Machine builders and small automation shops need a short-stroke air cylinder that presses, clamps or lifts a tool without letting it turn. They have little depth behind the tool and no room for a separate guide unit. We will sell a compact guided pneumatic cylinder from a catalogue. It must bolt into machines that already use the ISO 21287 size 100 pattern. Other strokes will follow in the same size, so the tooling should serve them too.

Users run it indoors, in any attitude, on filtered air from their own valve. They check both end positions with 8-series T-slot switches, sold apart, and want both hoses on one side. Workshops renew the seals themselves with hand tools. Factory cost should stay below €110.

| Need | Target or limit |
|---|---|
| Yearly volume | 5,000, all strokes together |
| Stroke | 25 mm |
| Rated push at 6 bar | 4,712 N, working against 3,300 N |
| Supply | 1 to 10 bar |
| Tool carried | 20 kg at 450 mm/s, centre of mass at the tool face, no process force |
| Turning of the tool | at most 0.2° free play in all; 5 N·m torque |
| Envelope, retracted | 130 × 130 × 130 mm, without fittings |
| Mass | at most 2.8 kg |
| Temperature | −20 to +80 °C |
| Rear mounting | four M10 threads on an 89 mm square, at least 17 mm deep; 12 H9 centring |
| Ports | two G1/8 |
| Tool fixing | two M10 threads and two 10 mm dowels on an 80 mm circle; 30 mm centring ring |

**Design reasoning**

**1. Force, knock and tipping set the loads**

A 100 mm bore has 7,854 mm² of area, so 0.6 MPa gives 4,712 N. An 80 mm bore would give 3,016 N, less than the 3,300 N working load. Strength is judged at 10 bar, or 7,854 N.

The moving parts weigh an estimated 1.1 kg. With the tool, each end stop takes ½ × 21.1 × 0.45² = 2.1 J of motion. Over 1 mm of buffer squeeze, the thrust at 6 bar adds up to 4.7 J. Held level, the tool also hangs 196 N on the extended tool face.

**2. The guides go inside the square**

Two 12 mm guide rods stand on one diagonal of the 89 mm square, 62.9 mm from the axis. They run through hollow corners of the barrel, outside the pressure space, so they need no seals.

- Guides outside the body lose: two 14 mm bushes beside a 114 mm body make 142 mm before any wall, against 130 mm.
- A piston rod with flats as its guide loses: it guides about 10 mm from the axis, where the same play allows six times the turning. The rod seal also needs a round rod.

A torque of 5 N·m puts 5,000 / 126 = 40 N on each guide rod. The price is that two front corners hold bushes, so the front face has only two M10 threads.

**3. The piston nut hides in the rear cover**

Depth is 21.5 + 49 + 21.5 mm of body, a 9 mm gap and a 14 mm yoke plate: 115 mm. The covers need their thickness for the ports and M10 threads anyway. The rear one is therefore hollow in the middle and swallows the piston nut and the rod's tail, which stops 2.8 mm short of the hollow's end. With a flat floor and the same clearance, the cylinder would be 132.5 mm long.

**4. One extrusion and one screw serve every stroke**

The barrel is 6063-T6, extruded with its switch slots, corner chambers and screw bosses. Its thinnest bore wall is 3 mm, so hoop stress at 10 bar is 1 × 50 / 3 = 17 MPa. Slots lie on three sides; the fourth carries both ports.

Long screws from cover to cover would need a new length for each stroke. Instead, four M6 × 30 screws hold each cover and engage 14.7 mm of barrel thread. At 7 N·m each clamps about 7 / (0.2 × 0.006) = 5.8 kN. That is 23 kN a cover against 7.9 kN of pressure load.

**5. Mass and cost make the covers castings**

A solid aluminium plate of 114 × 114 × 21.5 mm weighs about 0.75 kg. Two would bring the cylinder to about 3.1 kg. Pockets outside and hollows inside bring the covers to an estimated 0.43 and 0.44 kg. Milling that much away on 10,000 covers a year works against the cost aim, so both are die-cast in A380. All strokes share them.

Each G1/8 port leads through a 6 mm drilling to a cast channel. The channel opens on both sides of the buffer's landing ring, so a seated buffer can't cut off the air.

**6. The piston is the second bearing**

At 15 mm long, the rod bush alone would carry a tipping load on its edges, so a guide ring on the piston shares it. The ring lies on the side far from the bush. Even so, the extended span is only 18.4 mm, with the tool face 66 mm ahead of the bush's middle.

- Guide ring: 196 × 66 / 18.4 = 703 N, or 1.3 MPa on 100 × 5.6 mm.
- Rod bush: 703 + 196 = 899 N, or 3.0 MPa on 20 × 15 mm.
- Piston rod, 20 mm: 12.9 N·m / 785 mm³ = 16 MPa.

These ignore any help from the guide rods, and the few newtons that the yoke itself weighs. The piston rod is tempered 420 stainless with a ground running face. The piston is 6061-T6. A magnet for the switches lies under the guide ring and costs no length.

**7. Rubber-like rings stop the stroke**

Air cushions would need sleeves, throttles and more drilling. A polyurethane ring on each piston face is cheaper and only 4.2 mm high. It yields 1 mm, then the piston's metal hub lands on the cover.

**8. The yoke is aluminium plate**

In steel, the estimated 0.47 kg yoke would gain 0.9 kg and break the mass limit. It is 6061-T6, 14 mm thick, with a 2 mm boss around the rod. With the load on the 80 mm tool circle, the middle sees 3,927 × 40 = 157 N·m. Counting only 46 mm of net width at 16 mm thick, that is a nominal 80 MPa; the edge of the screw hole sees more. 6061-T6 yields at about 275 MPa; the peak at that edge and its fatigue life have yet to be worked out.

The central M12 screw has a low head, which ends 0.2 mm below the tool face. It stands inside the centring recess, so the tool's centring ring needs an opening wider than 18 mm.

**Making**

- Covers: die-cast with 1° of outer draft, machined, vacuum-impregnated against pores, and painted with the fits masked.
- Barrel: sawn from the extrusion, faced, bored, tapped, honed, anodised.
- Yoke plate: milled from sawn plate in two set-ups, anodised.
- Piston rod and guide rods: turned, flats milled, ground.
- Piston: turned; bore, shoulder face and the seats of seal and guide ring in one chucking.
- Buffers: injection-moulded, flat at the parting line.
- Bought: seals, O-rings, guide ring, magnet, three PTFE-lined bushes, screws, nut and washer.

**Assembly and service**

1. Put an O-ring on the rear cover, add the barrel and drive four screws crosswise to 7 N·m.
2. Dress the piston with seal, magnet, guide ring and buffers. Clamp it on the rod, over its O-ring, at 50 N·m.
3. Push the piston into the greased bore through a sleeve.
4. Press the bushes into the front cover, snap in the rod seal, add the O-ring. Slide the cover over the rod and screw it down.
5. Insert the guide rods and set the yoke on. Draw the rod out, hold its flats and tighten the centre screw to 50 N·m.
6. Retract, so that the bushes align the guide rods, then tighten their screws to 8 N·m.
7. Leak-test both sides.

Threads get medium-strength locking adhesive, so they can be undone. Service runs from the yoke backward. There are no cables in the product; switch leads lie in the slots, and the hoses belong to the machine.

**Check against the brief**

- Volume: 5,000 a year suits casting and extrusion; the covers, piston and barrel section are common to all strokes.
- Stroke: met, 25 mm between buffer contacts.
- Push: met, 4,712 N in theory. That leaves 1,412 N above the 3,300 N load for friction and back pressure; working at that load is to be tested.
- Supply: screws and barrel hold at 10 bar by the sums above, the barrel with 17 MPa against a yield of about 170 MPa. The covers need a pressure test, and smooth running at 1 bar is to be tested.
- 20 kg at 450 mm/s: to be tested. Air would pass the 6 mm drilling at 0.45 × 7,854 / 28.3 = 125 m/s, which will cost pressure. A check valve at the port costs more, so the speed must be tested with one fitted too. The buffers also need a test, with the 2.1 J and full thrust together, and the rod bush and guide ring need a wear test under the tipping load.
- Turning: 0.04° in all from 0.04 mm of nominal play; to be tested with pressed-in bushes. The 5 N·m torque is met, at 40 × 40 / 137 = 12 MPa across the guide rods' flats, their weakest section; 303 stainless yields at about 200 MPa.
- Envelope: met, 114 × 114.1 × 115 mm.
- Mass: met, 2.495 kg.
- Temperature: to be tested, above all the seals at both limits. Acetal grows more than the bore, so the guide ring's 3 mm gap closes by about 314 × 60 × 0.000087 = 1.6 mm at +80 °C.
- Rear mounting, ports and tool fixing: met; the rear M10 threads are 19.5 mm long. Front mounting stays open: the buyer must say whether two of the pattern's four threads will do there.
- Switches: the slots fit; switching through the wall is to be tested.
- Seal renewal: met with hand tools and fitting sleeves. Worn bushes need a press.
- Cost: not costed, so €110 isn't shown; castings, extrusion, machining, bought parts and assembly must be priced before release. Cast covers, one barrel section and catalogue rings serve it.

Weak spots:

- The gap behind the yoke is a pinch point, 7 mm at the boss, and the machine must guard it.
- Without air the cylinder holds nothing. The catalogue therefore calls for a pilot-operated check valve with a manual vent, directly at the loaded port, wherever a tool could then drop or a clamped part come loose, and for a prop under a raised tool before anyone opens the vent or works beneath it. Valve and prop belong to the machine, as the hoses do, so the model has neither.
- The guide bushes have no wipers. Their wear in workshop dust is to be tested, and wipers added if it lets the play grow past 0.2°.
- With the rear buffer fully squeezed, the piston rod's flats come right up to the wiper, with no margin. The 10 mm flats must be shortened before release.
- Rear mounting screws must enter less than 24 mm, or two of them can meet the guide rods.

design.py (build123d, millimetres) builds the pieces and their assembly, and ends with product, the parts list, where each made piece names the folder of its shop programs.

FILE: design.py
"""Compact double-acting air cylinder with a guided yoke: bore 100, stroke 25, ISO 21287 hole pattern."""
import math
from functools import cache

from build123d import *


# ---- Main sizes
BORE, STROKE = 100, 25
BARREL_W = 113.5
BARREL_L = 24 + STROKE
COVER_W = 114  # at the joint face
COVER_T = 21.5
BODY_L = BARREL_L + 2 * COVER_T
YOKE_GAP = 9  # a pinch point, which the machine that carries the cylinder guards
YOKE_T = 14
AXIS_Z = COVER_W / 2
SHOULDER_Y, SHOULDER_R = 42.5, 30  # the sides curve in from this height, on this radius
CORNER_R = 2
EDGE = 0.3  # broken edges
LEAD_IN = 0.5

# ---- T-slots for 8-series proximity switches
SLOT_AT = 21.3
SLOT_SIDES = (90, 180, 270)  # from the top
SLOT_W, SLOT_MOUTH = 6.5, 5.2
SLOT_FLOOR, SLOT_LIP = 51.9, 55.2  # from the axis
SLOT_R = 0.6

# ---- Mounting face, ISO 21287: TG 89, RT M10, centring recess 12 H9
MOUNT_PITCH = 89
MOUNT_D, MOUNT_THREAD_PITCH = 10, 1.5
RING_D, RING_DEPTH, RING_R = 15.2, 2, 0.5
CENTRING_D, CENTRING_DEPTH = 12, 2.6

# ---- Cover screws, M6; the guide screws have the same thread and head
SCREW_X, SCREW_Y = 100.5, 62.5
SCREW_D, SCREW_PITCH, SCREW_CLEAR = 6, 1, 6.6
SCREW_HEAD_D, SCREW_HEAD_H, SCREW_SOCKET = 10, 6, 5
SCREW_SINK_D, SCREW_SINK, SINK_EDGE = 11, 6.2, 0.2
SCREW_L, SCREW_THREAD_L, SCREW_DRILL_L = 30, 17, 20

# ---- Pockets in the covers
POCKET_OUT, POCKET_IN, POCKET_DEPTH = 49.8, 27.4, 17.5
POCKET_DRAFT = 4
RIB_W = 13.5
TIP_R, HEEL_R = 6.5, 12  # outer and inner corners of a pocket
FLOOR_R, RIM_OUT_R, RIM_IN_R = 4, 1, 6

# ---- Ports, G1/8 to ISO 228
PORT_X, PORT_Z = -20, 10.5
PORT_D, PORT_PITCH, PORT_DRILL = 9.73, 0.907, 8.8
PORT_THREAD_L, PORT_DRILL_L = 8, 13
PASSAGE_D, PASSAGE_L = 6, 20
PAD_TOP, PAD_START = 57.1, 0.5
PAD_W_OUT, PAD_W_IN, PAD_R = 17, 20, 2.5
BOSS_R, BOSS_FOOT_R, BOSS_BLEND = 8.3, 5, 1

# ---- Casting
DRAFT, CORE_DRAFT, PIN_DRAFT = 1, 2.5, 1.25
STOCK = 0.5  # on machined faces
MOUNT_CORE_D = 8.9  # the cored hole of a mounting thread, at its wide, inner end; the drill opens the rest
PARTING = COVER_T + STOCK
FLOOR_Z = 22.5  # the chamber's floor, on which the buffers land
CORE_Z, CORE_R, CORE_FILLET = 5, 23, 1  # hollow behind the central pad
CHANNEL_W, CHANNEL_END, AIR_END = 8, 41.5, 36  # hollow ribs and air channel
AIR_STEP, AIR_STEP_W = (-15, 40.5), 5  # end and width of a shallow step beside the air channel
BOSS_WALL = 4  # metal that the coring leaves round each mounting thread and guide bush
WELL_W, WELL_X, WELL_Y, WELL_IN = 5, 30.5, 51, 53.7  # a well cores each corner from the joint face; its centres keep within this y, but outside this x and radius
WELL_TAIL = 20  # across from the port it runs on to this x
REAR_PIN, REAR_PIN_D, REAR_PIN_Z = (41, 34), 5, 5.5  # cores the end of each rib from the joint face
FRONT_PIN, FRONT_PIN_D = (38.6, 32.6), 6  # the same in the front cover, from the outer face, clear of the bushes
TROUGH_AT, TROUGH_L, TROUGH_W, TROUGH_DEPTH = 53, 30, 3.4, 3  # shallow troughs in the joint face, where the side walls meet the floor
ROOT_R = 0.6  # cast inside corners
SPIGOT_D, SPIGOT_ID, SPIGOT_Z = BORE - 0.1, 93, 25.5
CORD = 1.5  # of all O-rings
GROOVE_W, GROOVE_DEPTH = 2, 1.15  # depth from the sealed face
COVER_RING_ID, COVER_GROOVE_Z = 97, 22.6

# ---- Barrel section
BORE_WALL, SKIN, SCREW_BOSS_R = 3, 2.5, 5.5
CHAMBER_START, CHAMBER_R = 15, 1.2  # corner chambers
BORE_LEAD, BORE_LEAD_ANGLE = 0.9, 30

# ---- Bearings and rod seal
ROD_D, GUIDE_D = 20, 12
ROD_PLAY = 0.04  # off the rods
ROD_BUSH_D, GUIDE_BUSH_D, BUSH_L = 23, 14, 15  # H7 seats; bushes to ISO 3547 come 0.03 to 0.07 larger and close to size
ROD_CLEAR, GUIDE_CLEAR = 21, 12.5
HUB_D, HUB_Z = 35, SPIGOT_Z  # boss round the rod bush
ROD_BUSH_LEAD, GUIDE_BUSH_LEAD, BUSH_LEAD_ANGLE = 1, 0.6, 20
SEAL_D, SEAL_L, SEAL_PLAY, WIPER_L = 28, 5, 0.5, 2  # its groove is longer than the seal by the play
SEAL_MOUTH, SEAL_Z = 23, 4  # the wall that backs the seal's heel: its bore and its inner face
SEAL_END = SEAL_Z + SEAL_L + SEAL_PLAY
WIPER_RECESS_D, WIPER_Z = 27, SEAL_Z - WIPER_L  # the wiper lies sunk, clear of the rod's flats
LIP_PRESS = 0.4  # lips are drawn free, this far into what they seal

# ---- Piston: heights from its middle plane, positive toward the yoke
PISTON_HALF = (BODY_L - 2 * FLOOR_Z - STROKE) / 2  # over the buffers
PISTON_D, RIM_HALF = 99.2, 6.8
BUFFER_SQUEEZE = 1  # 2.5 J on top of the full thrust; beyond it the piston's hub lands
PISTON_HUB_D, HUB_HALF = 60, PISTON_HALF - BUFFER_SQUEEZE
RECESS_D, RECESS_R = 39, 1  # down to the rim's face; clears the boss of the rod bush
PISTON_SEAL_ID, PISTON_SEAL_W, SEAL_GROOVE_W, SEAL_GROOVE_Z = 88, 3.8, 4, 3
BAND_W, BAND_T, BAND_Z, BAND_PLAY, BAND_GAP = 5.6, 1.5, -2.9, 0.08, 3  # guide ring, on the side far from the rod bush
BAND_SEAT_D = BORE - BAND_PLAY - 2 * BAND_T
MAGNET_D, MAGNET_ID, MAGNET_T, MAGNET_GAP = 96, 78, 3, 0.5  # in a groove under the guide ring
SIDE_PLAY = 0.2  # of guide ring and magnet in their grooves
BUFFER_D, BUFFER_ID, BUFFER_DRAFT = 78, 61, 3
BEAD_ID, BEAD_GROOVE_W = 58.6, 2  # the buffer's bead snaps behind the rim of the hub

# ---- Rods
PISTON_Y = FLOOR_Z + PISTON_HALF
YOKE_Y = BODY_L + YOKE_GAP
ROD_L = YOKE_Y - PISTON_Y - RIM_HALF
SEAT_D, SEAT_L, PISTON_RING_ID = 14, 16, 11.5  # the piston's seat, with an O-ring in its middle
ROD_THREAD, ROD_PITCH = 12, 1.75  # both ends; the tapped one is ISO 21287 KF M12
STRETCH_D, STRETCH_L = 12.5, 10  # a plain bore ahead of the thread, in which the screw stretches and so keeps its preload
ROD_THREAD_L, ROD_DRILL_L = 32, 37  # from the rod's end
STUD_L, RELIEF_D, RELIEF_L = 16.5, 9.5, 3
ROD_FLATS, FLATS_L = 17, 10  # a spanner fits behind the yoke
PILOT_D, PILOT_L, PILOT_EDGE = 19, 2.5, 0.4  # centres the yoke in an H8 seat
NOSE_ANGLE = 20  # lead-ins of the rods, for seal and bushes
WASHER_D, WASHER_ID, WASHER_T = 24, 13, 2.5
NUT_AF, NUT_H = 18, 10.8
GUIDE_L, GUIDE_NOSE_L = 78, 2
GUIDE_FLATS, GUIDE_FLATS_L, GUIDE_PILOT_L = 10, 8, 3  # a spanner fits behind the yoke; the end stays round
GUIDE_THREAD_L, GUIDE_DRILL_L = 14, 18  # M6, which leaves a 2 mm wall under the flats

# ---- Yoke
YOKE_EDGE = 0.5
NOTCH_R = 1.6  # the notches continue the T-slots, with corners that a cutter leaves
YOKE_BOSS_D, YOKE_BOSS_H, ROD_SEAT_R = 96, 2, 0.3  # on the rod side; the rod's seat is as deep as the boss is high
YOKE_CENTRING_D, YOKE_CENTRING_DEPTH = 30, 2.6  # H9
ROD_SINK_D, ROD_SINK, ROD_SINK_R, ROD_SCREW_CLEAR = 20, 7.2, 1, 13
GUIDE_SEAT_D, GUIDE_SEAT = 12.1, 2.5  # its play lets the bushes align the rods
GUIDE_SCREW_L, GUIDE_SINK = 16, 6.5
ACCESS_D = 17  # passes the head of an M10 mounting screw
TOOL_CIRCLE, TOOL_THREAD, TOOL_PITCH, TOOL_DOWEL = 80, 10, 1.5, 10
ROD_SCREW_L, ROD_SCREW_HEAD_D, ROD_SCREW_HEAD_H, ROD_SCREW_SOCKET = 35, 18, 7, 8

# ---- Patterns. Covers and yoke: outer face on z = 0, ports toward +y.
ON_BASE = (Align.CENTER, Align.CENTER, Align.MIN)
ON_TOP = (Align.CENTER, Align.CENTER, Align.MAX)


def corners(width, height):
    return [(sx * width / 2, sy * height / 2) for sx, sy in ((1, 1), (-1, 1), (-1, -1), (1, -1))]


def polar(radius, degrees):
    return radius * math.cos(math.radians(degrees)), radius * math.sin(math.radians(degrees))


def tan(degrees):
    return math.tan(math.radians(degrees))


MOUNTS = corners(MOUNT_PITCH, MOUNT_PITCH)
FRONT_MOUNTS, GUIDES = MOUNTS[0::2], MOUNTS[1::2]
SCREWS = corners(SCREW_X, SCREW_Y)
TOOL_THREADS = [polar(TOOL_CIRCLE / 2, a) for a in (135, 315)]
TOOL_DOWELS = [polar(TOOL_CIRCLE / 2, a) for a in (45, 225)]
SLOTS = [Rot(0, 0, side) * Pos(x, 0) for side in SLOT_SIDES for x in (-SLOT_AT, SLOT_AT)]
JOINT_FACE = Plane((0, 0, PARTING), x_dir=(1, 0, 0), z_dir=(0, 0, -1))  # as cast, looking into the cover
PORT_FACE = Plane(origin=(PORT_X, PAD_TOP, PORT_Z), x_dir=(1, 0, 0), z_dir=(0, 1, 0))


# ---- Shared sketches and features
def outline(width, shoulder_r=SHOULDER_R, corner_r=CORNER_R):
    """The square section, with its left and right sides curving in to the corners."""
    half = width / 2
    top = half - shoulder_r + math.sqrt(shoulder_r**2 - (half - SHOULDER_Y) ** 2)
    with BuildSketch() as section:
        with BuildLine():
            for s in (1, -1):
                RadiusArc((s * top, -s * half), (s * half, -s * SHOULDER_Y), -shoulder_r)
                Line((s * half, -s * SHOULDER_Y), (s * half, s * SHOULDER_Y))
                RadiusArc((s * half, s * SHOULDER_Y), (s * top, s * half), -shoulder_r)
                Line((s * top, s * half), (-s * top, s * half))
        make_face()
        fillet(section.vertices().filter_by(lambda v: abs(v.Y) > half - 0.1), corner_r)
    return section.sketch


def slot_section(grow=0.0, corner_r=SLOT_R):
    """A T-slot that opens toward +y; grow widens it all round, for draft."""
    with BuildSketch() as slot:
        with Locations((0, (SLOT_FLOOR + SLOT_LIP) / 2)):
            Rectangle(SLOT_W + 2 * grow, SLOT_LIP - SLOT_FLOOR + 2 * grow)
        fillet(slot.vertices(), corner_r)
        with Locations((0, SLOT_LIP + 1)):
            Rectangle(SLOT_MOUTH + 2 * grow, 4)
    return slot.sketch


def turned(*points):
    """A solid of revolution about z through (radius, z) points."""
    with BuildPart() as solid:
        with BuildSketch(Plane.XZ):
            Polygon(*points, align=None)
        revolve(axis=Axis.Z)
    return solid.part


def core_pin(d, root_z, tip_z, tip_r=0.0, draft=CORE_DRAFT):
    """A drafted pin of the die, d across at its root."""
    with BuildPart() as pin:
        add(turned((0, root_z), (d / 2, root_z), (d / 2 - abs(tip_z - root_z) * tan(draft), tip_z), (0, tip_z)))
        if tip_r:
            fillet(pin.edges().filter_by(GeomType.CIRCLE).sort_by(SortBy.RADIUS)[0], tip_r)
    return pin.part


def bore_cut(d, mouth_z, floor_z, lead=0.0, point=0.0, floor_r=0.0):
    """A hole from mouth_z to floor_z, with a 45 degree lead-in, and a drill point of the given angle or a radius round its floor."""
    way, r = math.copysign(1, floor_z - mouth_z), d / 2
    mouth = [(r + lead, mouth_z), (r, mouth_z + way * lead)] if lead else [(r, mouth_z)]
    with BuildPart() as hole:
        add(turned((0, mouth_z), *mouth, (r, floor_z), (0, floor_z + (way * r / tan(point / 2) if point else 0))))
        if floor_r:
            fillet(hole.edges().filter_by(GeomType.CIRCLE).sort_by_distance((0, 0, floor_z))[0], floor_r)
    return hole.part


def split_ring(outside, inside, width, gap):
    """A ring about z, open at +y, with broken edges."""
    with BuildPart() as ring:
        Cylinder(outside / 2, width)
        Hole(inside / 2)
        chamfer(ring.edges().filter_by(GeomType.CIRCLE), SIDE_PLAY)
        with Locations((0, outside / 2, 0)):
            Box(gap, outside, width, mode=Mode.SUBTRACT)
    return ring.part


# ---- Covers
def pocket_section(depth):
    """The kidney outline of the top pocket at a depth below the outer face."""
    draft = math.radians(POCKET_DRAFT)

    def round_over(radius, below):
        run = max(radius * (1 - math.sin(draft)) - below - 0.02, 0)
        rise = radius * math.sin(draft) + run
        return radius * math.cos(draft) + run * math.tan(draft) - math.sqrt(radius**2 - rise**2)

    wall = -depth * math.tan(draft) - round_over(FLOOR_R, POCKET_DEPTH - depth)
    out, inward = wall + round_over(RIM_OUT_R, depth), wall + round_over(RIM_IN_R, depth)
    tip_angle = 45 + math.degrees(math.asin((RIB_W / 2 + TIP_R) / (POCKET_OUT - TIP_R)))
    heel_angle = 45 + math.degrees(math.asin((RIB_W / 2 + HEEL_R) / (POCKET_IN + HEEL_R)))
    tip_r, heel_r, outer_r, inner_r = TIP_R + out, HEEL_R + out, POCKET_OUT + out, POCKET_IN - inward
    tip, heel = Vector(polar(outer_r - tip_r, tip_angle)), Vector(polar(inner_r + heel_r, heel_angle))
    span = tip - heel
    flank = span.normalized().rotate(Axis.Z, -math.degrees(math.acos((heel_r - tip_r) / span.length)))
    right = [Vector(polar(inner_r, heel_angle)), heel + flank * heel_r, tip + flank * tip_r, Vector(polar(outer_r, tip_angle))]
    ring = right + [Vector(-p.X, p.Y) for p in reversed(right)]
    radii = [-heel_r, 0, -tip_r, -outer_r, -tip_r, 0, -heel_r, inner_r]
    with BuildSketch(Plane.XY.offset(depth)) as section:
        with BuildLine():
            for a, b, radius in zip(ring, ring[1:] + ring[:1], radii):
                RadiusArc(a, b, radius) if radius else Line(a, b)
        make_face()
    return section.sketch


@cache
def pocket():
    rim = [RIM_IN_R * (1 - math.cos(math.radians(a))) for a in range(0, 90, 10)]
    floor = [POCKET_DEPTH - FLOOR_R * (1 - math.cos(math.radians(a))) for a in range(90, -1, -15)]
    wall = [rim[-1] + (floor[0] - rim[-1]) * k / 7 for k in range(1, 7)]
    with BuildPart() as hollow:
        loft([pocket_section(depth) for depth in rim + wall + floor])
    return hollow.part


@cache
def port_pocket():
    """The top pocket, whose floor rises over the air passage."""
    crown = PORT_Z - BOSS_R
    flank = lambda z: (PORT_X + BOSS_R + (z - PORT_Z) * tan(POCKET_DRAFT), z)
    with BuildPart() as hollow:
        add(pocket())
        with BuildSketch(Plane.XZ) as boss:
            Polygon((-POCKET_OUT, crown), flank(crown), flank(COVER_T), (-POCKET_OUT, COVER_T), align=None)
            fillet(boss.vertices().group_by(Axis.Y)[0].sort_by(Axis.X)[-1], BOSS_R)
        extrude(amount=-COVER_W / 2, mode=Mode.SUBTRACT)
        across = hollow.faces().filter_by(lambda f: f.geom_type != GeomType.BSPLINE and 0.1 < f.center().Z < POCKET_DEPTH - 0.1)
        fillet(across.edges().filter_by(lambda e: sum(e in f.edges() for f in across) == 1), BOSS_BLEND)
        with BuildSketch(Plane.XZ) as foot:
            Polygon((PORT_X, PORT_Z), flank(PORT_Z), flank(POCKET_DEPTH), (0, POCKET_DEPTH), (0, COVER_T), (PORT_X, COVER_T), align=None)
            fillet(foot.vertices().sort_by_distance((*flank(POCKET_DEPTH), 0))[0], BOSS_FOOT_R)
        extrude(amount=-COVER_W / 2, mode=Mode.SUBTRACT)
    return hollow.part


@cache
def cover_skin():
    """What both covers share: drafted body, slots, pockets, port pad, spigot and the cores that draw outward."""
    with BuildPart() as cover:
        with BuildSketch(Plane.XY.offset(PARTING).reverse()):
            add(outline(COVER_W))
        extrude(amount=PARTING, taper=DRAFT)
        fillet(cover.faces().sort_by(Axis.Z)[0].edges(), EDGE)
        # sensor slots
        with BuildPart(mode=Mode.PRIVATE) as slot:
            loft([slot_section(PARTING * tan(DRAFT)), Pos(0, 0, PARTING) * slot_section()], ruled=True)
        with Locations(*SLOTS):
            add(slot.part, mode=Mode.SUBTRACT)
        # port pad, with stock and draft
        with BuildSketch(Plane.XZ.offset(-(PAD_TOP + 2 * STOCK))) as plan:
            with Locations((PORT_X, 0)):
                Polygon((-PAD_W_OUT / 2, PAD_START), (PAD_W_OUT / 2, PAD_START), (PAD_W_IN / 2, PARTING), (-PAD_W_IN / 2, PARTING), align=None)
            fillet(plan.vertices().group_by(Axis.Y)[0], PAD_R)
        pad = extrude(amount=4 * STOCK, mode=Mode.PRIVATE)
        add(split(pad, Plane((0, PAD_TOP + 1.5 * STOCK, PARTING), z_dir=(0, 1, -tan(DRAFT))), keep=Keep.BOTTOM, mode=Mode.PRIVATE))
        # chamber floor and spigot, with stock
        rise = SPIGOT_Z - FLOOR_Z
        with BuildSketch(Plane.XZ) as spigot:
            Polygon((0, COVER_T), (BORE / 2 + 2, COVER_T), (BORE / 2 + 2, PARTING), (SPIGOT_D / 2 + STOCK, PARTING), (SPIGOT_D / 2 + STOCK - rise * tan(CORE_DRAFT), SPIGOT_Z),
                    (SPIGOT_ID / 2 + rise * tan(2 * CORE_DRAFT), SPIGOT_Z), (SPIGOT_ID / 2, FLOOR_Z), (0, FLOOR_Z), align=None)
            fillet(spigot.vertices().filter_by(lambda v: 0 < v.X < BORE / 2 + 1 and v.Y < FLOOR_Z + 0.1), ROOT_R)
        revolve(axis=Axis.Z)
        # pockets
        add(port_pocket(), mode=Mode.SUBTRACT)
        for side in SLOT_SIDES:
            add(pocket(), rotation=(0, 0, side), mode=Mode.SUBTRACT)
        # rings round the corner holes, cored counterbores
        with BuildPart(mode=Mode.PRIVATE) as ring:
            with BuildSketch(Plane.XZ) as section:
                Polygon((0, -1), (RING_D, -1), (RING_D, 0), (RING_D / 2, 0), (RING_D / 2 - RING_DEPTH * tan(2 * CORE_DRAFT), RING_DEPTH), (0, RING_DEPTH), align=None)
                fillet(section.vertices().sort_by_distance((RING_D / 2, RING_DEPTH, 0))[0], RING_R)
                fillet(section.vertices().sort_by_distance((RING_D / 2, 0, 0))[0], EDGE)
            revolve(axis=Axis.Z)
        with Locations(*MOUNTS):
            add(ring.part, mode=Mode.SUBTRACT)
        with Locations(*SCREWS):
            add(core_pin(SCREW_SINK_D - 1.4 * STOCK, 0, SCREW_SINK - STOCK, ROOT_R), mode=Mode.SUBTRACT)
    return cover.part


@cache
def cover_outside(front):
    """The casting as the outer half of the die forms it."""
    with BuildPart() as cover:
        add(cover_skin())
        if front:
            add(turned((0, FLOOR_Z), (HUB_D / 2, FLOOR_Z), (HUB_D / 2 - (HUB_Z - FLOOR_Z) * tan(CORE_DRAFT), HUB_Z), (0, HUB_Z)))
            add(core_pin(WIPER_RECESS_D, 0, WIPER_Z, ROOT_R), mode=Mode.SUBTRACT)
            add(core_pin(SEAL_MOUTH - STOCK, WIPER_Z, SEAL_END - STOCK, ROOT_R), mode=Mode.SUBTRACT)
            with Locations(*GUIDES):
                add(core_pin(GUIDE_CLEAR - STOCK, RING_DEPTH, COVER_T - BUSH_L + STOCK), mode=Mode.SUBTRACT)
            with Locations(*corners(2 * FRONT_PIN[0], 2 * FRONT_PIN[1])):
                add(core_pin(FRONT_PIN_D, 0, POCKET_DEPTH, CORE_FILLET), mode=Mode.SUBTRACT)
        else:
            add(core_pin(CENTRING_D - 1.4 * STOCK, 0, CENTRING_DEPTH - STOCK, ROOT_R), mode=Mode.SUBTRACT)
    return cover.part


def well_plan(corner, hole_d):
    """The well beside a corner hole of that size."""
    x = MOUNT_PITCH / 2 - hole_d / 2 - BOSS_WALL - WELL_W / 2
    low = lambda at: (at, math.sqrt(WELL_IN**2 - at**2))
    centres = [low(x), (x, WELL_Y), (WELL_TAIL if corner == MOUNTS[0] else WELL_X, WELL_Y), low(WELL_X)]
    with BuildSketch() as plan:
        Polygon(*centres, align=None)
        offset(amount=WELL_W / 2)
        for plane, side in zip((Plane.YZ, Plane.XZ), corner):
            if side < 0:
                mirror(about=plane, mode=Mode.REPLACE)
    return plan.sketch


@cache
def cover_cores(front):
    # The hollows that the inner half of the die forms
    with BuildSketch() as plan:
        Polygon((PORT_X, -PORT_X), (PORT_X, AIR_END), polar(CHANNEL_END, 135), align=None)  # air channel behind the port
        offset(amount=CHANNEL_W / 2)
        Circle(CORE_R)
        for angle in (45, 135):
            SlotCenterToCenter(2 * CHANNEL_END, CHANNEL_W, rotation=angle)
        fillet(plan.vertices().filter_by(lambda v: abs(Vector(v).length - CORE_R) < 0.01), CORE_FILLET)
        fillet(plan.vertices().sort_by_distance((PORT_X + CHANNEL_W / 2, -PORT_X, 0))[0], CORE_FILLET)
    with BuildPart() as hollow:
        with BuildSketch(Plane((0, 0, FLOOR_Z), x_dir=(1, 0, 0), z_dir=(0, 0, -1))):
            add(plan.sketch.mirror(Plane.XZ))
        extrude(amount=FLOOR_Z - CORE_Z, taper=CORE_DRAFT)
        if front:
            add(turned((0, CORE_Z), (HUB_D / 2 + (FLOOR_Z - CORE_Z) * tan(CORE_DRAFT), CORE_Z), (HUB_D / 2, FLOOR_Z), (0, FLOOR_Z)), mode=Mode.SUBTRACT)
        with BuildSketch(JOINT_FACE):
            for corner in MOUNTS:
                add(well_plan(corner, GUIDE_BUSH_D if front and corner in GUIDES else MOUNT_D).mirror(Plane.XZ))
        extrude(amount=PARTING - CORE_Z, taper=CORE_DRAFT)
        fillet(hollow.edges().group_by(Axis.Z)[0], CORE_FILLET)
        with BuildPart(mode=Mode.PRIVATE) as step:
            with BuildSketch(Plane((0, 0, FLOOR_Z), x_dir=(1, 0, 0), z_dir=(0, 0, -1))):
                SlotCenterPoint((PORT_X, -AIR_END), (AIR_STEP[0], -AIR_STEP[1]), AIR_STEP_W)
            extrude(amount=FLOOR_Z - POCKET_DEPTH, taper=2 * CORE_DRAFT)
            fillet(step.edges().group_by(Axis.Z)[0], CORE_FILLET)
        add(step.part)
        with BuildPart(mode=Mode.PRIVATE) as troughs:
            with BuildSketch(JOINT_FACE):
                with PolarLocations(TROUGH_AT, 4):
                    SlotOverall(TROUGH_L, TROUGH_W, rotation=90)
            extrude(amount=TROUGH_DEPTH, taper=2 * CORE_DRAFT)
            fillet(troughs.edges().group_by(Axis.Z)[0], CORE_FILLET)
        add(troughs.part)
        with Locations(*SCREWS):
            add(core_pin(SCREW_CLEAR + 2 * (PARTING - SCREW_SINK) * tan(PIN_DRAFT), PARTING, SCREW_SINK - STOCK, draft=PIN_DRAFT))  # cast to size
        with Locations(*(FRONT_MOUNTS if front else MOUNTS)):
            add(core_pin(MOUNT_CORE_D, PARTING, RING_DEPTH, draft=PIN_DRAFT))
        if front:
            add(core_pin(ROD_BUSH_D - STOCK, HUB_Z, HUB_Z - BUSH_L + STOCK))
            add(core_pin(ROD_CLEAR - 1.4 * STOCK, HUB_Z - BUSH_L + STOCK, SEAL_END - STOCK))
            with Locations(*GUIDES):
                add(core_pin(GUIDE_BUSH_D - STOCK, PARTING, COVER_T - BUSH_L + STOCK))
        else:
            with Locations(*corners(2 * REAR_PIN[0], 2 * REAR_PIN[1])):
                add(core_pin(REAR_PIN_D, PARTING, REAR_PIN_Z, CORE_FILLET))
    return hollow.part


@cache
def machined_cover(front):
    """The casting with the cuts that both covers get."""
    mounts = FRONT_MOUNTS if front else MOUNTS
    spigot, root = SPIGOT_D / 2, BORE / 2 - GROOVE_DEPTH
    with BuildPart() as cover:
        add(cover_outside(front))
        add(cover_cores(front), mode=Mode.SUBTRACT)
        # joint face, spigot and O-ring groove
        add(turned((spigot, COVER_T), (COVER_W, COVER_T), (COVER_W, SPIGOT_Z), (spigot - EDGE, SPIGOT_Z), (spigot, SPIGOT_Z - EDGE),
                   (spigot, COVER_GROOVE_Z + GROOVE_W), (root, COVER_GROOVE_Z + GROOVE_W), (root, COVER_GROOVE_Z), (spigot, COVER_GROOVE_Z)), mode=Mode.SUBTRACT)
        with Locations(*SCREWS):
            add(bore_cut(SCREW_SINK_D, 0, SCREW_SINK, lead=SINK_EDGE), mode=Mode.SUBTRACT)
        with Locations(*mounts):
            add(bore_cut(MOUNT_D, 0, COVER_T), mode=Mode.SUBTRACT)
        # port
        with Locations(PORT_FACE):
            Box(2 * PAD_W_IN, 2 * COVER_T, 4 * STOCK, align=ON_BASE, mode=Mode.SUBTRACT)
            add(bore_cut(PORT_D, 0, -PORT_THREAD_L), mode=Mode.SUBTRACT)
            add(bore_cut(PORT_DRILL, 0, -PORT_DRILL_L, point=140), mode=Mode.SUBTRACT)
            add(bore_cut(PASSAGE_D, 0, -PASSAGE_L, point=140), mode=Mode.SUBTRACT)
    return cover.part


def make_rear_cover():
    with BuildPart() as cover:
        add(machined_cover(False))
        add(bore_cut(CENTRING_D, 0, CENTRING_DEPTH, lead=EDGE / 2), mode=Mode.SUBTRACT)
    return cover.part


def make_front_cover():
    # Its outer face repeats the rear cover's pockets
    with BuildPart() as cover:
        add(machined_cover(True))
        add(bore_cut(ROD_BUSH_D, HUB_Z, HUB_Z - BUSH_L, lead=LEAD_IN), mode=Mode.SUBTRACT)
        add(bore_cut(ROD_CLEAR, 0, HUB_Z), mode=Mode.SUBTRACT)
        add(bore_cut(SEAL_MOUTH, WIPER_Z, SEAL_Z, lead=LEAD_IN), mode=Mode.SUBTRACT)
        add(bore_cut(SEAL_D, SEAL_Z, SEAL_END), mode=Mode.SUBTRACT)
        with Locations(*GUIDES):
            add(bore_cut(GUIDE_BUSH_D, COVER_T, COVER_T - BUSH_L, lead=LEAD_IN), mode=Mode.SUBTRACT)
            add(bore_cut(GUIDE_CLEAR, RING_DEPTH, COVER_T, lead=LEAD_IN), mode=Mode.SUBTRACT)
    return cover.part


# ---- Barrel
@cache
def barrel_section(bore):
    """The extruded section: bore, six slots, four solid screw bosses and four corner chambers."""
    with BuildSketch() as chambers:
        add(outline(BARREL_W - 2 * SKIN, SHOULDER_R - SKIN, CHAMBER_R))
        Circle(BORE / 2 + BORE_WALL, mode=Mode.SUBTRACT)
        Rectangle(BARREL_W, SCREW_Y, mode=Mode.SUBTRACT)
        with Locations(*SCREWS):
            Circle(SCREW_BOSS_R, mode=Mode.SUBTRACT)
        with Locations((0, BARREL_W / 2)):
            Rectangle(2 * CHAMBER_START, BARREL_W, mode=Mode.SUBTRACT)
        with Locations((0, -BARREL_W / 2)):
            Rectangle(2 * (SLOT_AT + SLOT_W / 2 + SKIN), BARREL_W, mode=Mode.SUBTRACT)
        fillet(chambers.vertices().filter_by(lambda v: abs(v.X) < SLOT_AT + SLOT_W or abs(v.Y) < SCREW_Y / 2 + SCREW_BOSS_R), CHAMBER_R)
    with BuildSketch() as section:
        add(outline(BARREL_W))
        with Locations(*SLOTS):
            add(slot_section(), mode=Mode.SUBTRACT)
        add(chambers.sketch, mode=Mode.SUBTRACT)
        Circle(bore / 2, mode=Mode.SUBTRACT)
    return section.sketch


def make_barrel():
    mouth = BORE / 2 + BORE_LEAD * tan(BORE_LEAD_ANGLE)
    with BuildPart() as barrel:
        extrude(barrel_section(BORE), amount=BARREL_L)
        for end, way in ((0, 1), (BARREL_L, -1)):
            add(turned((0, end), (mouth, end), (BORE / 2, end + way * BORE_LEAD), (0, end + way * BORE_LEAD)), mode=Mode.SUBTRACT)
            with Locations(*SCREWS):
                add(bore_cut(SCREW_D, end, end + way * SCREW_THREAD_L), mode=Mode.SUBTRACT)
                add(bore_cut(SCREW_D - SCREW_PITCH, end, end + way * SCREW_DRILL_L, point=140), mode=Mode.SUBTRACT)
    return barrel.part


# ---- Piston
def make_piston():
    """Middle plane on z = 0, yoke toward +z."""
    grooves = [(PISTON_SEAL_ID, SEAL_GROOVE_W, SEAL_GROOVE_Z), (BAND_SEAT_D, BAND_W + SIDE_PLAY, BAND_Z), (MAGNET_ID, MAGNET_T + SIDE_PLAY, BAND_Z),
               *((BEAD_ID, BEAD_GROOVE_W, side * (RIM_HALF + BEAD_GROOVE_W / 2)) for side in (1, -1))]
    with BuildPart() as piston:
        with BuildSketch(Plane.XZ) as section:
            Rectangle(PISTON_D / 2, 2 * RIM_HALF, align=(Align.MIN, Align.CENTER))
            chamfer(section.vertices().group_by(Axis.X)[-1], EDGE)
            Rectangle(PISTON_HUB_D / 2, 2 * HUB_HALF, align=(Align.MIN, Align.CENTER))
            chamfer(section.vertices().filter_by(lambda v: v.X > 0 and abs(v.Y) > HUB_HALF - 0.1), LEAD_IN)
            for root, width, middle in grooves:  # seal, guide ring, magnet and the beads of the buffers
                with Locations((root / 2, middle)):
                    Rectangle(BORE, width, align=(Align.MIN, Align.CENTER), mode=Mode.SUBTRACT)
        revolve(axis=Axis.Z)
        add(bore_cut(RECESS_D, HUB_HALF, RIM_HALF, lead=EDGE, floor_r=RECESS_R), mode=Mode.SUBTRACT)
        add(bore_cut(SEAT_D, RIM_HALF, -HUB_HALF, lead=LEAD_IN), mode=Mode.SUBTRACT)
        add(bore_cut(SEAT_D, -HUB_HALF, RIM_HALF, lead=LEAD_IN), mode=Mode.SUBTRACT)
    return piston.part


def make_buffer():
    """Polyurethane ring that lies on the piston's rim at z = 0; its bead snaps over the hub."""
    height, bead = PISTON_HALF - RIM_HALF, BEAD_GROOVE_W - SIDE_PLAY
    outer, inner, lean = BUFFER_D / 2, BUFFER_ID / 2, tan(BUFFER_DRAFT)
    with BuildPart() as buffer:
        with BuildSketch(Plane.XZ) as section:
            Polygon((BEAD_ID / 2, 0), (outer, 0), (outer - height * lean, height), (inner + (height - bead) * lean, height), (inner, bead), (BEAD_ID / 2, bead), align=None)
            fillet(section.vertices().group_by(Axis.Y)[-1], LEAD_IN)
        revolve(axis=Axis.Z)
    return buffer.part


# ---- Rods
def make_piston_rod():
    """Shoulder on z = 0, yoke end toward +z."""
    r, seat, pilot = ((size - ROD_PLAY) / 2 for size in (ROD_D, SEAT_D, PILOT_D))
    stud, relief, end = ROD_THREAD / 2, RELIEF_D / 2, -SEAT_L - STUD_L
    with BuildPart() as rod:
        with BuildSketch(Plane.XZ):
            Polygon((0, end), (relief, end), (stud, end + stud - relief), (stud, -SEAT_L - RELIEF_L), (relief, -SEAT_L - RELIEF_L), (relief, -SEAT_L),
                    (seat - LEAD_IN, -SEAT_L), (seat, -SEAT_L + LEAD_IN), (seat, 0), (r - EDGE, 0), (r, EDGE),
                    (r, ROD_L - PILOT_L - (r - pilot) / tan(NOSE_ANGLE)), (pilot, ROD_L - PILOT_L), (pilot, ROD_L - PILOT_EDGE), (pilot - PILOT_EDGE, ROD_L), (0, ROD_L), align=None)
            with Locations((SEAT_D / 2, -SEAT_L / 2)):  # O-ring groove
                Rectangle(2 * GROOVE_DEPTH, GROOVE_W, mode=Mode.SUBTRACT)
        revolve(axis=Axis.Z)
        with Locations((0, 0, ROD_L)), GridLocations(0, ROD_FLATS + ROD_D, 1, 2):  # spanner flats
            Box(ROD_D, ROD_D, FLATS_L, align=ON_TOP, mode=Mode.SUBTRACT)
        add(bore_cut(STRETCH_D, ROD_L, ROD_L - STRETCH_L, lead=EDGE, point=140), mode=Mode.SUBTRACT)
        add(bore_cut(ROD_THREAD, ROD_L, ROD_L - ROD_THREAD_L), mode=Mode.SUBTRACT)
        add(bore_cut(ROD_THREAD - ROD_PITCH, ROD_L, ROD_L - ROD_DRILL_L, point=140), mode=Mode.SUBTRACT)
    return rod.part


def make_guide_rod():
    """Free end on z = 0."""
    r = (GUIDE_D - ROD_PLAY) / 2
    with BuildPart() as rod:
        add(turned((0, 0), (r - GUIDE_NOSE_L * tan(NOSE_ANGLE), 0), (r, GUIDE_NOSE_L), (r, GUIDE_L - EDGE), (r - EDGE, GUIDE_L), (0, GUIDE_L)))
        with Locations((0, 0, GUIDE_L - GUIDE_PILOT_L)), GridLocations(0, GUIDE_FLATS + GUIDE_D, 1, 2):  # spanner flats
            Box(GUIDE_D, GUIDE_D, GUIDE_FLATS_L, align=ON_TOP, mode=Mode.SUBTRACT)
        add(bore_cut(SCREW_D, GUIDE_L, GUIDE_L - GUIDE_THREAD_L), mode=Mode.SUBTRACT)
        add(bore_cut(SCREW_D - SCREW_PITCH, GUIDE_L, GUIDE_L - GUIDE_DRILL_L, point=140), mode=Mode.SUBTRACT)
    return rod.part


# ---- Yoke
def make_yoke_plate():
    """Tool face on z = 0."""
    top = YOKE_T + YOKE_BOSS_H
    with BuildPart() as yoke:
        extrude(outline(BARREL_W), amount=YOKE_T)
        chamfer(yoke.faces().filter_by(Axis.Z).edges(), YOKE_EDGE)
        with BuildSketch():
            with Locations(*SLOTS):
                add(slot_section(corner_r=NOTCH_R))
        extrude(amount=YOKE_T, mode=Mode.SUBTRACT)
        # boss, seats of the rods, access holes and the tool's holes
        Cylinder(YOKE_BOSS_D / 2, top, align=ON_BASE)
        chamfer(yoke.edges().sort_by(Axis.Z)[-1], YOKE_EDGE)
        add(bore_cut(YOKE_CENTRING_D, 0, YOKE_CENTRING_DEPTH, lead=EDGE, floor_r=ROD_SEAT_R), mode=Mode.SUBTRACT)
        add(bore_cut(ROD_SINK_D, YOKE_CENTRING_DEPTH, ROD_SINK, lead=EDGE, floor_r=ROD_SINK_R), mode=Mode.SUBTRACT)
        add(bore_cut(ROD_SCREW_CLEAR, 0, top), mode=Mode.SUBTRACT)
        add(bore_cut(PILOT_D, top, YOKE_T, lead=EDGE, floor_r=ROD_SEAT_R), mode=Mode.SUBTRACT)
        with Locations(*GUIDES):
            add(bore_cut(SCREW_SINK_D, 0, GUIDE_SINK, lead=EDGE), mode=Mode.SUBTRACT)
            add(bore_cut(SCREW_CLEAR, 0, YOKE_T), mode=Mode.SUBTRACT)
            add(bore_cut(GUIDE_SEAT_D, YOKE_T, YOKE_T - GUIDE_SEAT, lead=LEAD_IN), mode=Mode.SUBTRACT)
        with Locations(*FRONT_MOUNTS):
            add(bore_cut(ACCESS_D, 0, YOKE_T, lead=EDGE), mode=Mode.SUBTRACT)
        with Locations(*TOOL_THREADS):
            add(bore_cut(TOOL_THREAD, 0, top, lead=EDGE), mode=Mode.SUBTRACT)
        with Locations(*TOOL_DOWELS):
            add(bore_cut(TOOL_DOWEL, 0, top, lead=EDGE), mode=Mode.SUBTRACT)
    return yoke.part


# ---- Bought parts
def socket_screw(d, length, head_d, head_h, socket):
    with BuildPart() as screw:
        Cylinder(head_d / 2, head_h, align=ON_BASE)
        Cylinder(d / 2, length, align=ON_TOP)
        chamfer(screw.edges().sort_by(Axis.Z)[0], 0.6)
        fillet(screw.edges().sort_by(Axis.Z)[-1], head_d / 25)
        with BuildSketch(Plane.XY.offset(head_h)):
            RegularPolygon(socket / 2, 6, major_radius=False)
        extrude(amount=-0.55 * head_h, mode=Mode.SUBTRACT)
        add(turned((0, head_h), (0.59 * socket, head_h), (0, head_h - 0.59 * socket)), mode=Mode.SUBTRACT)
        add(bore_cut(0.98 * socket, head_h, 0.45 * head_h, point=140), mode=Mode.SUBTRACT)  # the socket's coned floor
    return screw.part


def make_cover_screw():
    return socket_screw(SCREW_D, SCREW_L, SCREW_HEAD_D, SCREW_HEAD_H, SCREW_SOCKET)


def make_guide_screw():
    return socket_screw(SCREW_D, GUIDE_SCREW_L, SCREW_HEAD_D, SCREW_HEAD_H, SCREW_SOCKET)


def make_rod_screw():
    return socket_screw(ROD_THREAD, ROD_SCREW_L, ROD_SCREW_HEAD_D, ROD_SCREW_HEAD_H, ROD_SCREW_SOCKET)


def make_piston_nut():
    with BuildPart() as nut:
        with BuildSketch():
            RegularPolygon(NUT_AF / 2, 6, major_radius=False)
        extrude(amount=NUT_H)
        add(turned((ROD_THREAD / 2, 0), (NUT_AF / 2 - EDGE, 0), (NUT_AF / 2 + 2, 1.5), (NUT_AF / 2 + 2, NUT_H - 1.5), (NUT_AF / 2 - EDGE, NUT_H), (ROD_THREAD / 2, NUT_H)), mode=Mode.INTERSECT)
    return nut.part


def make_piston_washer():
    with BuildPart() as washer:
        Cylinder(WASHER_D / 2, WASHER_T, align=ON_BASE)
        Hole(WASHER_ID / 2)
    return washer.part


def wrapped_bush(bore, outside, lead):
    inner, outer = bore / 2, outside / 2
    nose, edge = outer - lead * tan(BUSH_LEAD_ANGLE), 0.2 * (outer - inner)
    with BuildPart() as bush:
        add(turned((inner + edge, 0), (nose, 0), (outer, lead), (outer, BUSH_L - lead), (nose, BUSH_L), (inner + edge, BUSH_L), (inner, BUSH_L - edge), (inner, edge)))
        with Locations((0, -outer, 0)):
            Box(0.1 + 0.008 * outside, outside, BUSH_L, align=ON_BASE, mode=Mode.SUBTRACT)  # the joint
    return bush.part


def make_rod_bush():
    return wrapped_bush(ROD_D, ROD_BUSH_D, ROD_BUSH_LEAD)


def make_guide_bush():
    return wrapped_bush(GUIDE_D, GUIDE_BUSH_D, GUIDE_BUSH_LEAD)


def o_ring(inside):
    with BuildPart() as ring:
        Torus((inside + CORD) / 2, CORD / 2)
    return ring.part


def make_cover_ring():
    return o_ring(COVER_RING_ID)


def make_piston_ring():
    return o_ring(PISTON_RING_ID)


def make_rod_seal():
    """Heel on z = 0, wiper toward -z, pressure lips toward +z."""
    rod, groove, neck, middle = ROD_D / 2, SEAL_D / 2, SEAL_MOUTH / 2 - 0.1, (ROD_D + SEAL_D) / 4
    return turned((rod - LIP_PRESS / 2, -WIPER_L), (rod + 0.5, -WIPER_L), (neck, -0.5), (neck, 0), (groove, 0), (groove, SEAL_L / 2),
                  (groove + LIP_PRESS, SEAL_L - 0.6), (groove - 0.7, SEAL_L), (middle + 0.3, SEAL_L / 2), (middle - 0.3, SEAL_L / 2), (rod + 0.7, SEAL_L), (rod - LIP_PRESS, SEAL_L - 0.6),
                  (rod + 0.3, SEAL_L / 2), (rod + 0.3, 0.5), (rod + 0.6, 0))


def make_piston_seal():
    """Double-acting, middle plane on z = 0: a foot in the groove, a springy waist, and a lip toward each chamber."""
    root, bore, half = PISTON_SEAL_ID / 2, BORE / 2, PISTON_SEAL_W / 2
    side = [(root - LIP_PRESS, 0.7), (root + 0.5, half), (root + 1.5, half), (root + 2.3, 1.1), (bore - 2.8, 1.1), (bore - 2, half), (bore - 0.5, half), (bore + LIP_PRESS, 1.1), (bore - 0.1, 0.3)]
    return turned(*side, *((r, -z) for r, z in reversed(side)))


def make_guide_ring():
    return split_ring(BORE - BAND_PLAY, BAND_SEAT_D, BAND_W, BAND_GAP)


def make_magnet():
    return split_ring(MAGNET_D, MAGNET_ID, MAGNET_T, MAGNET_GAP)


# ---- Places
def forward(y):
    """A piece's z along the stroke, its +y up."""
    return Plane(origin=(0, y, AXIS_Z), x_dir=(-1, 0, 0), z_dir=(0, 1, 0)).location


def backward(y):
    """A piece's z against the stroke, its +y up."""
    return Plane(origin=(0, y, AXIS_Z), x_dir=(1, 0, 0), z_dir=(0, -1, 0)).location


def copies(name, count, first=1):
    return [f"{name}-{k}" for k in range(first, first + count)]


def thread(male, d, pitch, start, end):
    return {"male": male, "d": d, "pitch": pitch, "from": list(start), "to": list(end)}

if __name__ == "__main__":
    tool_y, rod_y = YOKE_Y + YOKE_T, PISTON_Y + RIM_HALF
    ring_y = COVER_GROOVE_Z + GROOVE_W / 2
    cover_screw, guide_screw, guide_rod, guide_bush = make_cover_screw(), make_guide_screw(), make_guide_rod(), make_guide_bush()
    cover_ring, buffer = make_cover_ring(), make_buffer()
    assembly = Compound(children=[
        forward(0) * make_rear_cover(),  # Rear cover-1
        forward(COVER_T) * make_barrel(),  # Barrel-1
        backward(BODY_L) * make_front_cover(),  # Front cover-1
        *[end * Pos(x, y) * cover_screw for end in (backward(SCREW_SINK), forward(BODY_L - SCREW_SINK)) for x, y in SCREWS],  # Cover screw
        *[forward(y) * cover_ring for y in (ring_y, BODY_L - ring_y)],  # Cover O-ring
        forward(BODY_L - HUB_Z) * make_rod_bush(),  # Rod bush-1
        *[forward(BODY_L - COVER_T) * Pos(-x, y) * guide_bush for x, y in GUIDES],  # Guide bush
        backward(BODY_L - SEAL_Z) * make_rod_seal(),  # Rod seal-1
        forward(rod_y) * make_piston_rod(),  # Piston rod-1
        forward(rod_y - SEAT_L / 2) * make_piston_ring(),  # Piston O-ring-1
        forward(PISTON_Y) * make_piston(),  # Piston-1
        forward(PISTON_Y + SEAL_GROOVE_Z) * make_piston_seal(),  # Piston seal-1
        forward(PISTON_Y + BAND_Z) * make_magnet(),  # Ring magnet-1
        forward(PISTON_Y + BAND_Z) * make_guide_ring(),  # Guide ring-1
        *[face * buffer for face in (forward(PISTON_Y + RIM_HALF), backward(PISTON_Y - RIM_HALF))],  # Buffer
        backward(PISTON_Y - HUB_HALF) * make_piston_washer(),  # Piston washer-1
        backward(PISTON_Y - HUB_HALF - WASHER_T) * make_piston_nut(),  # Piston nut-1
        backward(tool_y) * make_yoke_plate(),  # Yoke plate-1
        *[forward(YOKE_Y + GUIDE_SEAT - GUIDE_L) * Pos(-x, y) * guide_rod for x, y in GUIDES],  # Guide rod
        *[forward(tool_y - GUIDE_SINK) * Pos(-x, y) * guide_screw for x, y in GUIDES],  # Guide screw
        forward(tool_y - ROD_SINK) * make_rod_screw(),  # Rod screw-1
    ])

    OUT, BACK = [0, 1, 0], [0, -1, 0]
    WORKING_BAR, MOST_BAR = 6, 10
    thrust = lambda bar: round(bar / 10 * math.pi * BORE**2 / 4)
    port_thread = thread(False, PORT_D, PORT_PITCH, (PORT_X, PAD_TOP, PORT_Z), (PORT_X, PAD_TOP - PORT_THREAD_L, PORT_Z))
    mount_threads = lambda places: [thread(False, MOUNT_D, MOUNT_THREAD_PITCH, (x, y, RING_DEPTH), (x, y, COVER_T)) for x, y in places]
    product = {
        "name": "Compact guided pneumatic cylinder 100 x 25",
        "yearly": 5000,  # of this bore, all strokes together
        "pieces": {
            # Both covers are also vacuum-impregnated after machining, which shuts the pores of their thick places
            "Rear cover": {"folder": "rear_cover", "material": "aluminium A380", "finish": "#b9babc paint",
                           "threads": [port_thread, *mount_threads(MOUNTS)]},
            "Front cover": {"folder": "front_cover", "material": "aluminium A380", "finish": "#b9babc paint",
                            "threads": [port_thread, *mount_threads(FRONT_MOUNTS)]},
            "Barrel": {"folder": "barrel", "material": "aluminium 6063-T6", "finish": "anodised aluminium"},
            "Yoke plate": {"folder": "yoke_plate", "material": "aluminium 6061-T6", "finish": "anodised aluminium",
                           "threads": [thread(False, TOOL_THREAD, TOOL_PITCH, (x, y, 0), (x, y, YOKE_T + YOKE_BOSS_H)) for x, y in TOOL_THREADS]},
            "Piston rod": {"folder": "piston_rod", "material": "stainless steel 420", "finish": "stainless steel"},  # bought hardened and tempered, QT800
            "Guide rod": {"folder": "guide_rod", "material": "stainless steel 303", "finish": "stainless steel"},
            "Piston": {"folder": "piston", "material": "aluminium 6061-T6", "finish": "aluminium"},
            "Buffer": {"folder": "buffer", "material": "TPU", "finish": "#d9c98f plastic"},
            "Piston seal": {"bought": f"double-acting pneumatic piston seal {BORE} x {PISTON_SEAL_ID} x {PISTON_SEAL_W}, polyurethane, 16 bar", "material": "polyurethane rubber", "finish": "blue rubber", "grams": 6.8},
            "Guide ring": {"bought": f"split piston guide ring {BORE} x {BAND_W} x {BAND_T}, acetal", "material": "acetal (POM)", "finish": "white plastic", "grams": 3.6, "flexible": True},
            "Ring magnet": {"bought": f"split rubber-bonded ferrite ring magnet {MAGNET_D} x {MAGNET_ID} x {MAGNET_T}, magnetised along", "material": "rubber NBR filled with ferrite", "finish": "dark brown rubber", "grams": 27},
            "Rod seal": {"bought": f"pneumatic rod seal with wiper {ROD_D} x {SEAL_D} x {SEAL_L}/{SEAL_L + WIPER_L}, polyurethane, snap-in, 16 bar", "material": "polyurethane rubber", "finish": "blue rubber", "grams": 1.7},
            "Rod bush": {"bought": f"wrapped composite bush {ROD_D} x {ROD_BUSH_D} x {BUSH_L}", "material": "mild steel strip with sintered bronze and PTFE lining", "finish": "tin-plated steel", "grams": 11.4},
            "Guide bush": {"bought": f"wrapped composite bush {GUIDE_D} x {GUIDE_BUSH_D} x {BUSH_L}", "material": "mild steel strip with sintered bronze and PTFE lining", "finish": "tin-plated steel", "grams": 4.6},
            "Cover O-ring": {"bought": f"ORING {COVER_RING_ID}x{CORD}", "material": "rubber NBR"},
            "Piston O-ring": {"bought": f"ORING {PISTON_RING_ID}x{CORD}", "material": "rubber NBR"},
            "Cover screw": {"bought": f"ISO4762 M{SCREW_D}x{SCREW_L}", "finish": "zinc steel"},
            "Guide screw": {"bought": f"ISO4762 M{SCREW_D}x{GUIDE_SCREW_L}", "finish": "zinc steel"},
            "Rod screw": {"bought": f"DIN 7984 low head socket screw M{ROD_THREAD} x {ROD_SCREW_L}, class 08.8", "material": "steel", "finish": "zinc steel", "grams": 38,
                          "threads": [thread(True, ROD_THREAD, ROD_PITCH, (0, 0, 0), (0, 0, -ROD_SCREW_L))]},
            "Piston washer": {"bought": f"ISO7089 M{ROD_THREAD}"},
            "Piston nut": {"bought": f"ISO4032 M{ROD_THREAD}"},
        },
        "bodies": {
            "body": ["Rear cover-1", "Barrel-1", "Front cover-1"],
            "slide": ["Piston rod-1", "Piston O-ring-1", "Piston-1", "Piston seal-1", "Ring magnet-1", "Guide ring-1", *copies("Buffer", 2), "Piston washer-1", "Piston nut-1",
                      "Yoke plate-1", *copies("Guide rod", 2), *copies("Guide screw", 2), "Rod screw-1"],
        },
        "joins": [
            ["Rod bush-1", "Front cover-1", "press"],
            *[[bush, "Front cover-1", "press"] for bush in copies("Guide bush", 2)],
            ["Rod seal-1", "Front cover-1", "snap"],
            *[[ring, "Piston-1", "snap"] for ring in ("Piston seal-1", "Ring magnet-1", "Guide ring-1", *copies("Buffer", 2))],
            # Thread-locking adhesive, medium strength, so that the threads can be undone
            ["Piston nut-1", "Piston rod-1", "glue"],
            ["Rod screw-1", "Piston rod-1", "glue"],
            *[[f"Guide screw-{k}", f"Guide rod-{k}", "glue"] for k in (1, 2)],
            *[[screw, "Barrel-1", "glue"] for screw in copies("Cover screw", 8)],
        ],
        "joints": [{"name": "stroke", "type": "slide", "on": "body", "moves": "slide", "at": [0, BODY_L, AXIS_Z], "axis": OUT, "range": [0, STROKE]}],
        "stops": [{"joint": "stroke", "at": 0, "between": ["Buffer-2", "Rear cover-1"]},
                  {"joint": "stroke", "at": STROKE, "between": ["Buffer-1", "Front cover-1"]}],
        # Supply: filtered air, 1 to 10 bar, from a 5/2 valve outside the product; a dump valve ahead of it is the stop circuit.
        # The rear port drives the yoke out and the front port draws it back. There is no electric part:
        # proximity switches are sold apart, lie in the T-slots and sense the ring magnet.
        "drives": [{"joint": "stroke", "by": ["Barrel-1", "Piston-1"], "rated": thrust(WORKING_BAR), "peak": thrust(MOST_BAR), "speed": 450, "brake": False}],
        "tools": [{"on": "Yoke plate-1", "at": [0, tool_y, AXIS_Z], "payload_kg": 20}],
        "order": [
            {"put": ["Rear cover-1"]},
            {"put": ["Cover O-ring-1"], "from": OUT, "travel": 10},
            {"put": ["Barrel-1"], "from": OUT, "travel": 20},
            {"put": copies("Cover screw", 4), "from": BACK, "travel": 45},  # crosswise, 7 N m
            # Rings and lips pass threads, lands, flats and the bore's mouth on greased fitting cones and sleeves
            {"group": "dressed piston", "steps": [
                {"put": ["Piston-1"]},
                {"put": ["Piston seal-1"], "from": OUT, "travel": 15},
                {"put": ["Ring magnet-1"], "from": BACK, "travel": 15},
                {"put": ["Guide ring-1"], "from": BACK, "travel": 15},
                {"put": ["Buffer-1"], "from": OUT, "travel": 10},
                {"put": ["Buffer-2"], "from": BACK, "travel": 10}]},
            {"group": "piston", "steps": [
                {"put": ["Piston rod-1"]},
                {"put": ["Piston O-ring-1"], "from": BACK, "travel": 35},
                {"put": ["@dressed piston"], "from": BACK, "travel": 45},
                {"put": ["Piston washer-1"], "from": BACK, "travel": 25},
                {"put": ["Piston nut-1"], "from": BACK, "travel": 20}]},  # 50 N m, the rod held by its flats
            {"put": ["@piston"], "from": OUT, "travel": 65},
            {"group": "head", "steps": [
                {"put": ["Front cover-1"]},
                {"put": ["Rod bush-1", *copies("Guide bush", 2)], "from": BACK, "travel": 25},
                {"put": ["Rod seal-1"], "from": OUT, "travel": 15},
                {"put": ["Cover O-ring-2"], "from": BACK, "travel": 10}]},
            {"put": ["@head"], "from": OUT, "travel": 45},
            {"put": copies("Cover screw", 4, 5), "from": OUT, "travel": 50},  # crosswise, 7 N m
            {"put": copies("Guide rod", 2), "from": OUT, "travel": 75},
            {"put": ["Yoke plate-1"], "from": OUT, "travel": 20},
            {"put": ["Rod screw-1"], "from": OUT, "travel": 50},  # 50 N m, the rod drawn out and held by its flats
            {"put": copies("Guide screw", 2), "from": OUT, "travel": 30},  # 8 N m, retracted, each rod aligned by its bush and held by its flats
        ],
        "show": [{"move": {"stroke": STROKE}, "seconds": 1.5}, {"move": {"stroke": STROKE}, "seconds": 0.7}, {"move": {"stroke": 0}, "seconds": 1.5},
                 {"move": {"stroke": STROKE}, "seconds": 0.6}, {"move": {"stroke": 0}, "seconds": 0.6},
                 {"move": {"stroke": STROKE}, "seconds": 0.6}, {"move": {"stroke": 0}, "seconds": 0.6}],
        "stands": False,
        "mounted": ["Rear cover-1"],
        "carries": [{"on": ["Yoke plate-1"], "newtons": thrust(WORKING_BAR), "way": BACK}],
        "spec": {
            "size": [COVER_W, tool_y, COVER_W],
            "grams": 2495,
            "mates": [["Rear cover-1", "G1/8"], ["Front cover-1", "G1/8"], ["Rear cover-1", f"M{MOUNT_D}"], ["Rear cover-1", f"holes {MOUNT_PITCH}"], ["Yoke plate-1", f"M{TOOL_THREAD}"]],
            "work": [{"drive": "stroke", "by": "fluid", "out": "stroke", "travel": STROKE, "newtons": 3300, "rated": thrust(WORKING_BAR)}],
            "flows": [{"of": "air", "bar": MOST_BAR, "bore": PASSAGE_D - 1, "in": [-PORT_X, PORT_Z, AXIS_Z + PAD_TOP - 2], "out": [0, FLOOR_Z, AXIS_Z + CORE_R]},
                      {"of": "air", "bar": MOST_BAR, "bore": PASSAGE_D - 1, "in": [PORT_X, BODY_L - PORT_Z, AXIS_Z + PAD_TOP - 2], "out": [0, BODY_L - FLOOR_Z, AXIS_Z + CORE_R]}],
            "loads": [{"in": "Barrel-1", "bar": MOST_BAR}, {"on": "Yoke plate-1", "newtons": thrust(MOST_BAR), "way": BACK, "at": [0, tool_y, AXIS_Z]}],
        },
    }
